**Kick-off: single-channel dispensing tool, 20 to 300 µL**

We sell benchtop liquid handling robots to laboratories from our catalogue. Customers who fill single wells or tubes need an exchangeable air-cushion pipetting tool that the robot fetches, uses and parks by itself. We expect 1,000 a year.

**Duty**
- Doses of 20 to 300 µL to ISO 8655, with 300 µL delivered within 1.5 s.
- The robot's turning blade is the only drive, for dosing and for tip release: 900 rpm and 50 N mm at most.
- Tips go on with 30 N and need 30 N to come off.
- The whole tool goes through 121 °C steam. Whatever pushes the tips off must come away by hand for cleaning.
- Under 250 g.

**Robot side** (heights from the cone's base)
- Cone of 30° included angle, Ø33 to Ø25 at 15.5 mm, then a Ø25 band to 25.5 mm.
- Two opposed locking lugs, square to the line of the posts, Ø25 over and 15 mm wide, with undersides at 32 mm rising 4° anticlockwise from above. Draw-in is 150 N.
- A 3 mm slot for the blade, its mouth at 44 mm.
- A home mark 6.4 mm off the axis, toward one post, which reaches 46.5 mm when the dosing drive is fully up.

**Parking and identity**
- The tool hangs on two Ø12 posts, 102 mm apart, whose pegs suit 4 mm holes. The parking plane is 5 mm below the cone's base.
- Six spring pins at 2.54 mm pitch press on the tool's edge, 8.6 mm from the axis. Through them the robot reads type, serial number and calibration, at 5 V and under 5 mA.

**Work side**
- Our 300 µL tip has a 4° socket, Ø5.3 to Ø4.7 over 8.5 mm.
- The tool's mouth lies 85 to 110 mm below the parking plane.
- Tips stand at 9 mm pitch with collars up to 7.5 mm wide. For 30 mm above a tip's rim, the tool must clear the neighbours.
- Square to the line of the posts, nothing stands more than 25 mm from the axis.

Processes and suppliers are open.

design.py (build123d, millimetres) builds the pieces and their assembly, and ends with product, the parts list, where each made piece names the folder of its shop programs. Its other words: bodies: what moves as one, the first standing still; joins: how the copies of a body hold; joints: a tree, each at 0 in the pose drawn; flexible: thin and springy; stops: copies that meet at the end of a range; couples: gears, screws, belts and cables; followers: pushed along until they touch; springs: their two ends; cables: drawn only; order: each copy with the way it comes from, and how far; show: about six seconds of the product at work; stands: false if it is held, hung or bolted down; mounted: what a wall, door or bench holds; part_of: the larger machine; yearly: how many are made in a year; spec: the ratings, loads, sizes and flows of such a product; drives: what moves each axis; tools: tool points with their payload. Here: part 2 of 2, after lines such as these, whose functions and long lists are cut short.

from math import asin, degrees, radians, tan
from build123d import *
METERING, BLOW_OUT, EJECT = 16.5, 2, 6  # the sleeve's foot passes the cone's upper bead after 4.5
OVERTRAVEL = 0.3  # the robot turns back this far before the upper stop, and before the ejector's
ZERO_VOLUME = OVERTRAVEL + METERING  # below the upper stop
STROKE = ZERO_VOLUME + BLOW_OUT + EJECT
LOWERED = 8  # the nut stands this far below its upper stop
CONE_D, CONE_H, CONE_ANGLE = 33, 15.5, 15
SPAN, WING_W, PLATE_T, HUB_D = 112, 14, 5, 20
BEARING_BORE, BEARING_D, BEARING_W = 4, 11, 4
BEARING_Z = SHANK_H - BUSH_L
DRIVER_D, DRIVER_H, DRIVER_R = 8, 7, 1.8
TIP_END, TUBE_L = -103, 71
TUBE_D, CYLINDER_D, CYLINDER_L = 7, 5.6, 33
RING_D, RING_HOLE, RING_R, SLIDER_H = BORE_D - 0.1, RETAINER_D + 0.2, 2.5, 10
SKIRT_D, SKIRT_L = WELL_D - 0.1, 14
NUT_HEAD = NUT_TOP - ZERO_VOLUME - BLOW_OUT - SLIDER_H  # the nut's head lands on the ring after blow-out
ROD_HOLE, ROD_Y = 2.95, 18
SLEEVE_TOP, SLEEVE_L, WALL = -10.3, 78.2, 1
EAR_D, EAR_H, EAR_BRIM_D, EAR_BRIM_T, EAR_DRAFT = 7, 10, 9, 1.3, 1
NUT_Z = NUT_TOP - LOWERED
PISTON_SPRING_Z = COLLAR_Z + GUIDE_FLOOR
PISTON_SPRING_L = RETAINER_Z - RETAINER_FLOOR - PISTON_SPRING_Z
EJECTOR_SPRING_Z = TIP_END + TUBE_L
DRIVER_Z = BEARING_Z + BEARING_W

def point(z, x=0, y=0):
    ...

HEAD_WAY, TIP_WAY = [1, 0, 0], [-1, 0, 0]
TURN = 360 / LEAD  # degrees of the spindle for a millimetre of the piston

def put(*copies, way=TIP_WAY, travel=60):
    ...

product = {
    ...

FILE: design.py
    "joints": [
        {"name": "spindle", "type": "hinge", "on": "frame", "moves": "spindle", "at": point(BEARING_Z + BEARING_W / 2), "axis": HEAD_WAY,
         "range": [-LOWERED * TURN, (STROKE - LOWERED) * TURN]},
        {"name": "piston", "type": "slide", "on": "frame", "moves": "piston", "at": point(NUT_Z - NUT_HEAD / 2), "axis": TIP_WAY, "range": [-LOWERED, STROKE - LOWERED]},
        {"name": "ejector", "type": "slide", "on": "frame", "moves": "ejector", "at": point((SLIDER_H - SKIRT_L) / 2), "axis": TIP_WAY, "range": [0, EJECT]},
    ],
    "couples": [{"follows": "piston", "drive": "spindle", "ratio": 1 / TURN, "between": ["Winged nut-1", "Spindle-1"]}],
    "followers": [{"joint": "ejector", "between": ["Ejector slider-1", "Winged nut-1"], "toward": -1}],
    "stops": [
        {"joint": "piston", "at": -LOWERED, "between": ["Winged nut-1", "Bearing carrier-1"]},
        {"joint": "ejector", "at": 0, "between": ["Ejector slider-1", "Shank-1"]},
        {"joint": "ejector", "at": EJECT, "between": ["Ejector slider-1", "Flange-1"]},
    ],
    "springs": [
        {"copy": "Piston spring-1", "from": ["frame", point(PISTON_SPRING_Z)], "to": ["piston", point(PISTON_SPRING_Z + PISTON_SPRING_L)]},
        {"copy": "Ejector spring-1", "from": ["frame", point(EJECTOR_SPRING_Z)], "to": ["ejector", point(-SKIRT_L)]},
    ],
    # One supply rail: 5 V, under 5 mA, from the carrier's spring pins through the gold pads to the serial memory
    # The carrier senses the position pin. No motor, brake, encoder or stop button is on the tool, and no cable leaves it.
    "cables": [],
    "tools": [{"on": "Tip tube-1", "at": point(TIP_END), "payload_kg": 0.001}],  # a tip with 320 microlitres of water
    # All screws go in with a thread locker, and spindle, guides and plunger are greased; both bear 126 C steam.
    "order": [
        {"group": "nut", "steps": [{"put": ["Winged nut-1"]}, put("Position pin-1", way=HEAD_WAY, travel=10), put("Piston-1", travel=10), put("Piston retainer-1", travel=50)]},
        {"group": "spindle", "steps": [
            {"put": ["Spindle-1"]},
            put("Bearing outer ring-1", "Bearing inner ring-1", way=HEAD_WAY, travel=10),
            put("Driver-1", way=HEAD_WAY, travel=8),
            put("Set screw-1", way=[0, -1, 0], travel=10),  # into the dimple, to 0.06 N m
        ]},
        {"group": "drive", "steps": [
            {"put": ["Bearing carrier-1"]},
            put("@spindle", travel=14),  # the driver passes through the carrier's recess
            put("@nut", travel=40),  # screwed on
        ]},
        {"group": "slider", "steps": [{"put": ["Ejector slider-1"]}, put("Ejector rod-1", travel=8)]},
        {"group": "plate", "steps": [
            {"put": ["Wing plate-1"]},
            put("Dowel-1", way=HEAD_WAY, travel=10),
            put("Contact board-1", way=[0, 0, -1], travel=8),
            put("Board screw-1", "Board screw-2", way=[0, 0, -1], travel=8),
        ]},
        {"group": "seal", "steps": [{"put": ["Seal collar-1"]}, put("O-ring-1", travel=5)]},  # on a mandrel, which backs the lip
        {"group": "cylinder", "steps": [
            {"put": ["Tip tube-1"]},
            put("Cylinder housing-1", way=HEAD_WAY, travel=12),  # moulded round the tube, not slid on
            put("@seal", way=HEAD_WAY, travel=32),
            put("Guide sleeve-1", way=HEAD_WAY, travel=32),
            put("Snap ring-1", way=HEAD_WAY, travel=32),  # squeezed through a tapered sleeve
        ]},
        {"put": ["Shank-1"]},
        put("@drive", way=HEAD_WAY, travel=90),
        put("Carrier screw-1", "Carrier screw-2", way=HEAD_WAY, travel=12),
        put("@slider"),
        put("@plate"),
        put("Plate screw-1", "Plate screw-2"),
        put("Flange-1"),
        put("Flange screw-1", "Flange screw-2"),
        put("Piston spring-1"),
        put("Ejector spring-1"),
        put("@cylinder"),  # screwed on, and tightened to 1 N m at its hexagon
        put("Ejector sleeve-1", travel=100),
    ],
    "show": [
        {"move": {"spindle": (ZERO_VOLUME - LOWERED) * TURN}, "seconds": 0.8},  # down to zero volume
        {"move": {"spindle": (OVERTRAVEL - LOWERED) * TURN}, "seconds": 1.5},  # draw a full dose
        {"move": {"spindle": (ZERO_VOLUME + BLOW_OUT - LOWERED) * TURN}, "seconds": 1.5},  # dispense and blow out
        {"move": {"spindle": (STROKE - OVERTRAVEL - LOWERED) * TURN}, "seconds": 1},  # push off the tip
        {"move": {"spindle": 0}, "seconds": 1.4},
    ],
    "spec": {
        "grams": 200,
        "size": [DRIVER_Z + DRIVER_H - TIP_END, SPAN, CONE_D / 2 + ROD_Y + EAR_BRIM_D / 2],
        "work": [{"drive": "spindle", "by": "motor", "out": "ejector", "travel": EJECT, "newtons": 30, "rated": 50}],  # N mm, an estimate for the robot's motor
        "flows": [{"of": "air", "bar": 0.2, "in": point(TIP_END + 0.5), "out": point(TIP_END + TUBE_L - CYLINDER_L + 1), "bore": 1.2}],
        "loads": [
            {"on": "Tip tube-1", "newtons": 30, "way": HEAD_WAY, "at": point(TIP_END)},  # pressing a tip on
            {"on": "Ejector sleeve-1", "newtons": 30, "way": HEAD_WAY, "at": point(SLEEVE_TOP - SLEEVE_L)},  # pushing it off
        ],
    },
}
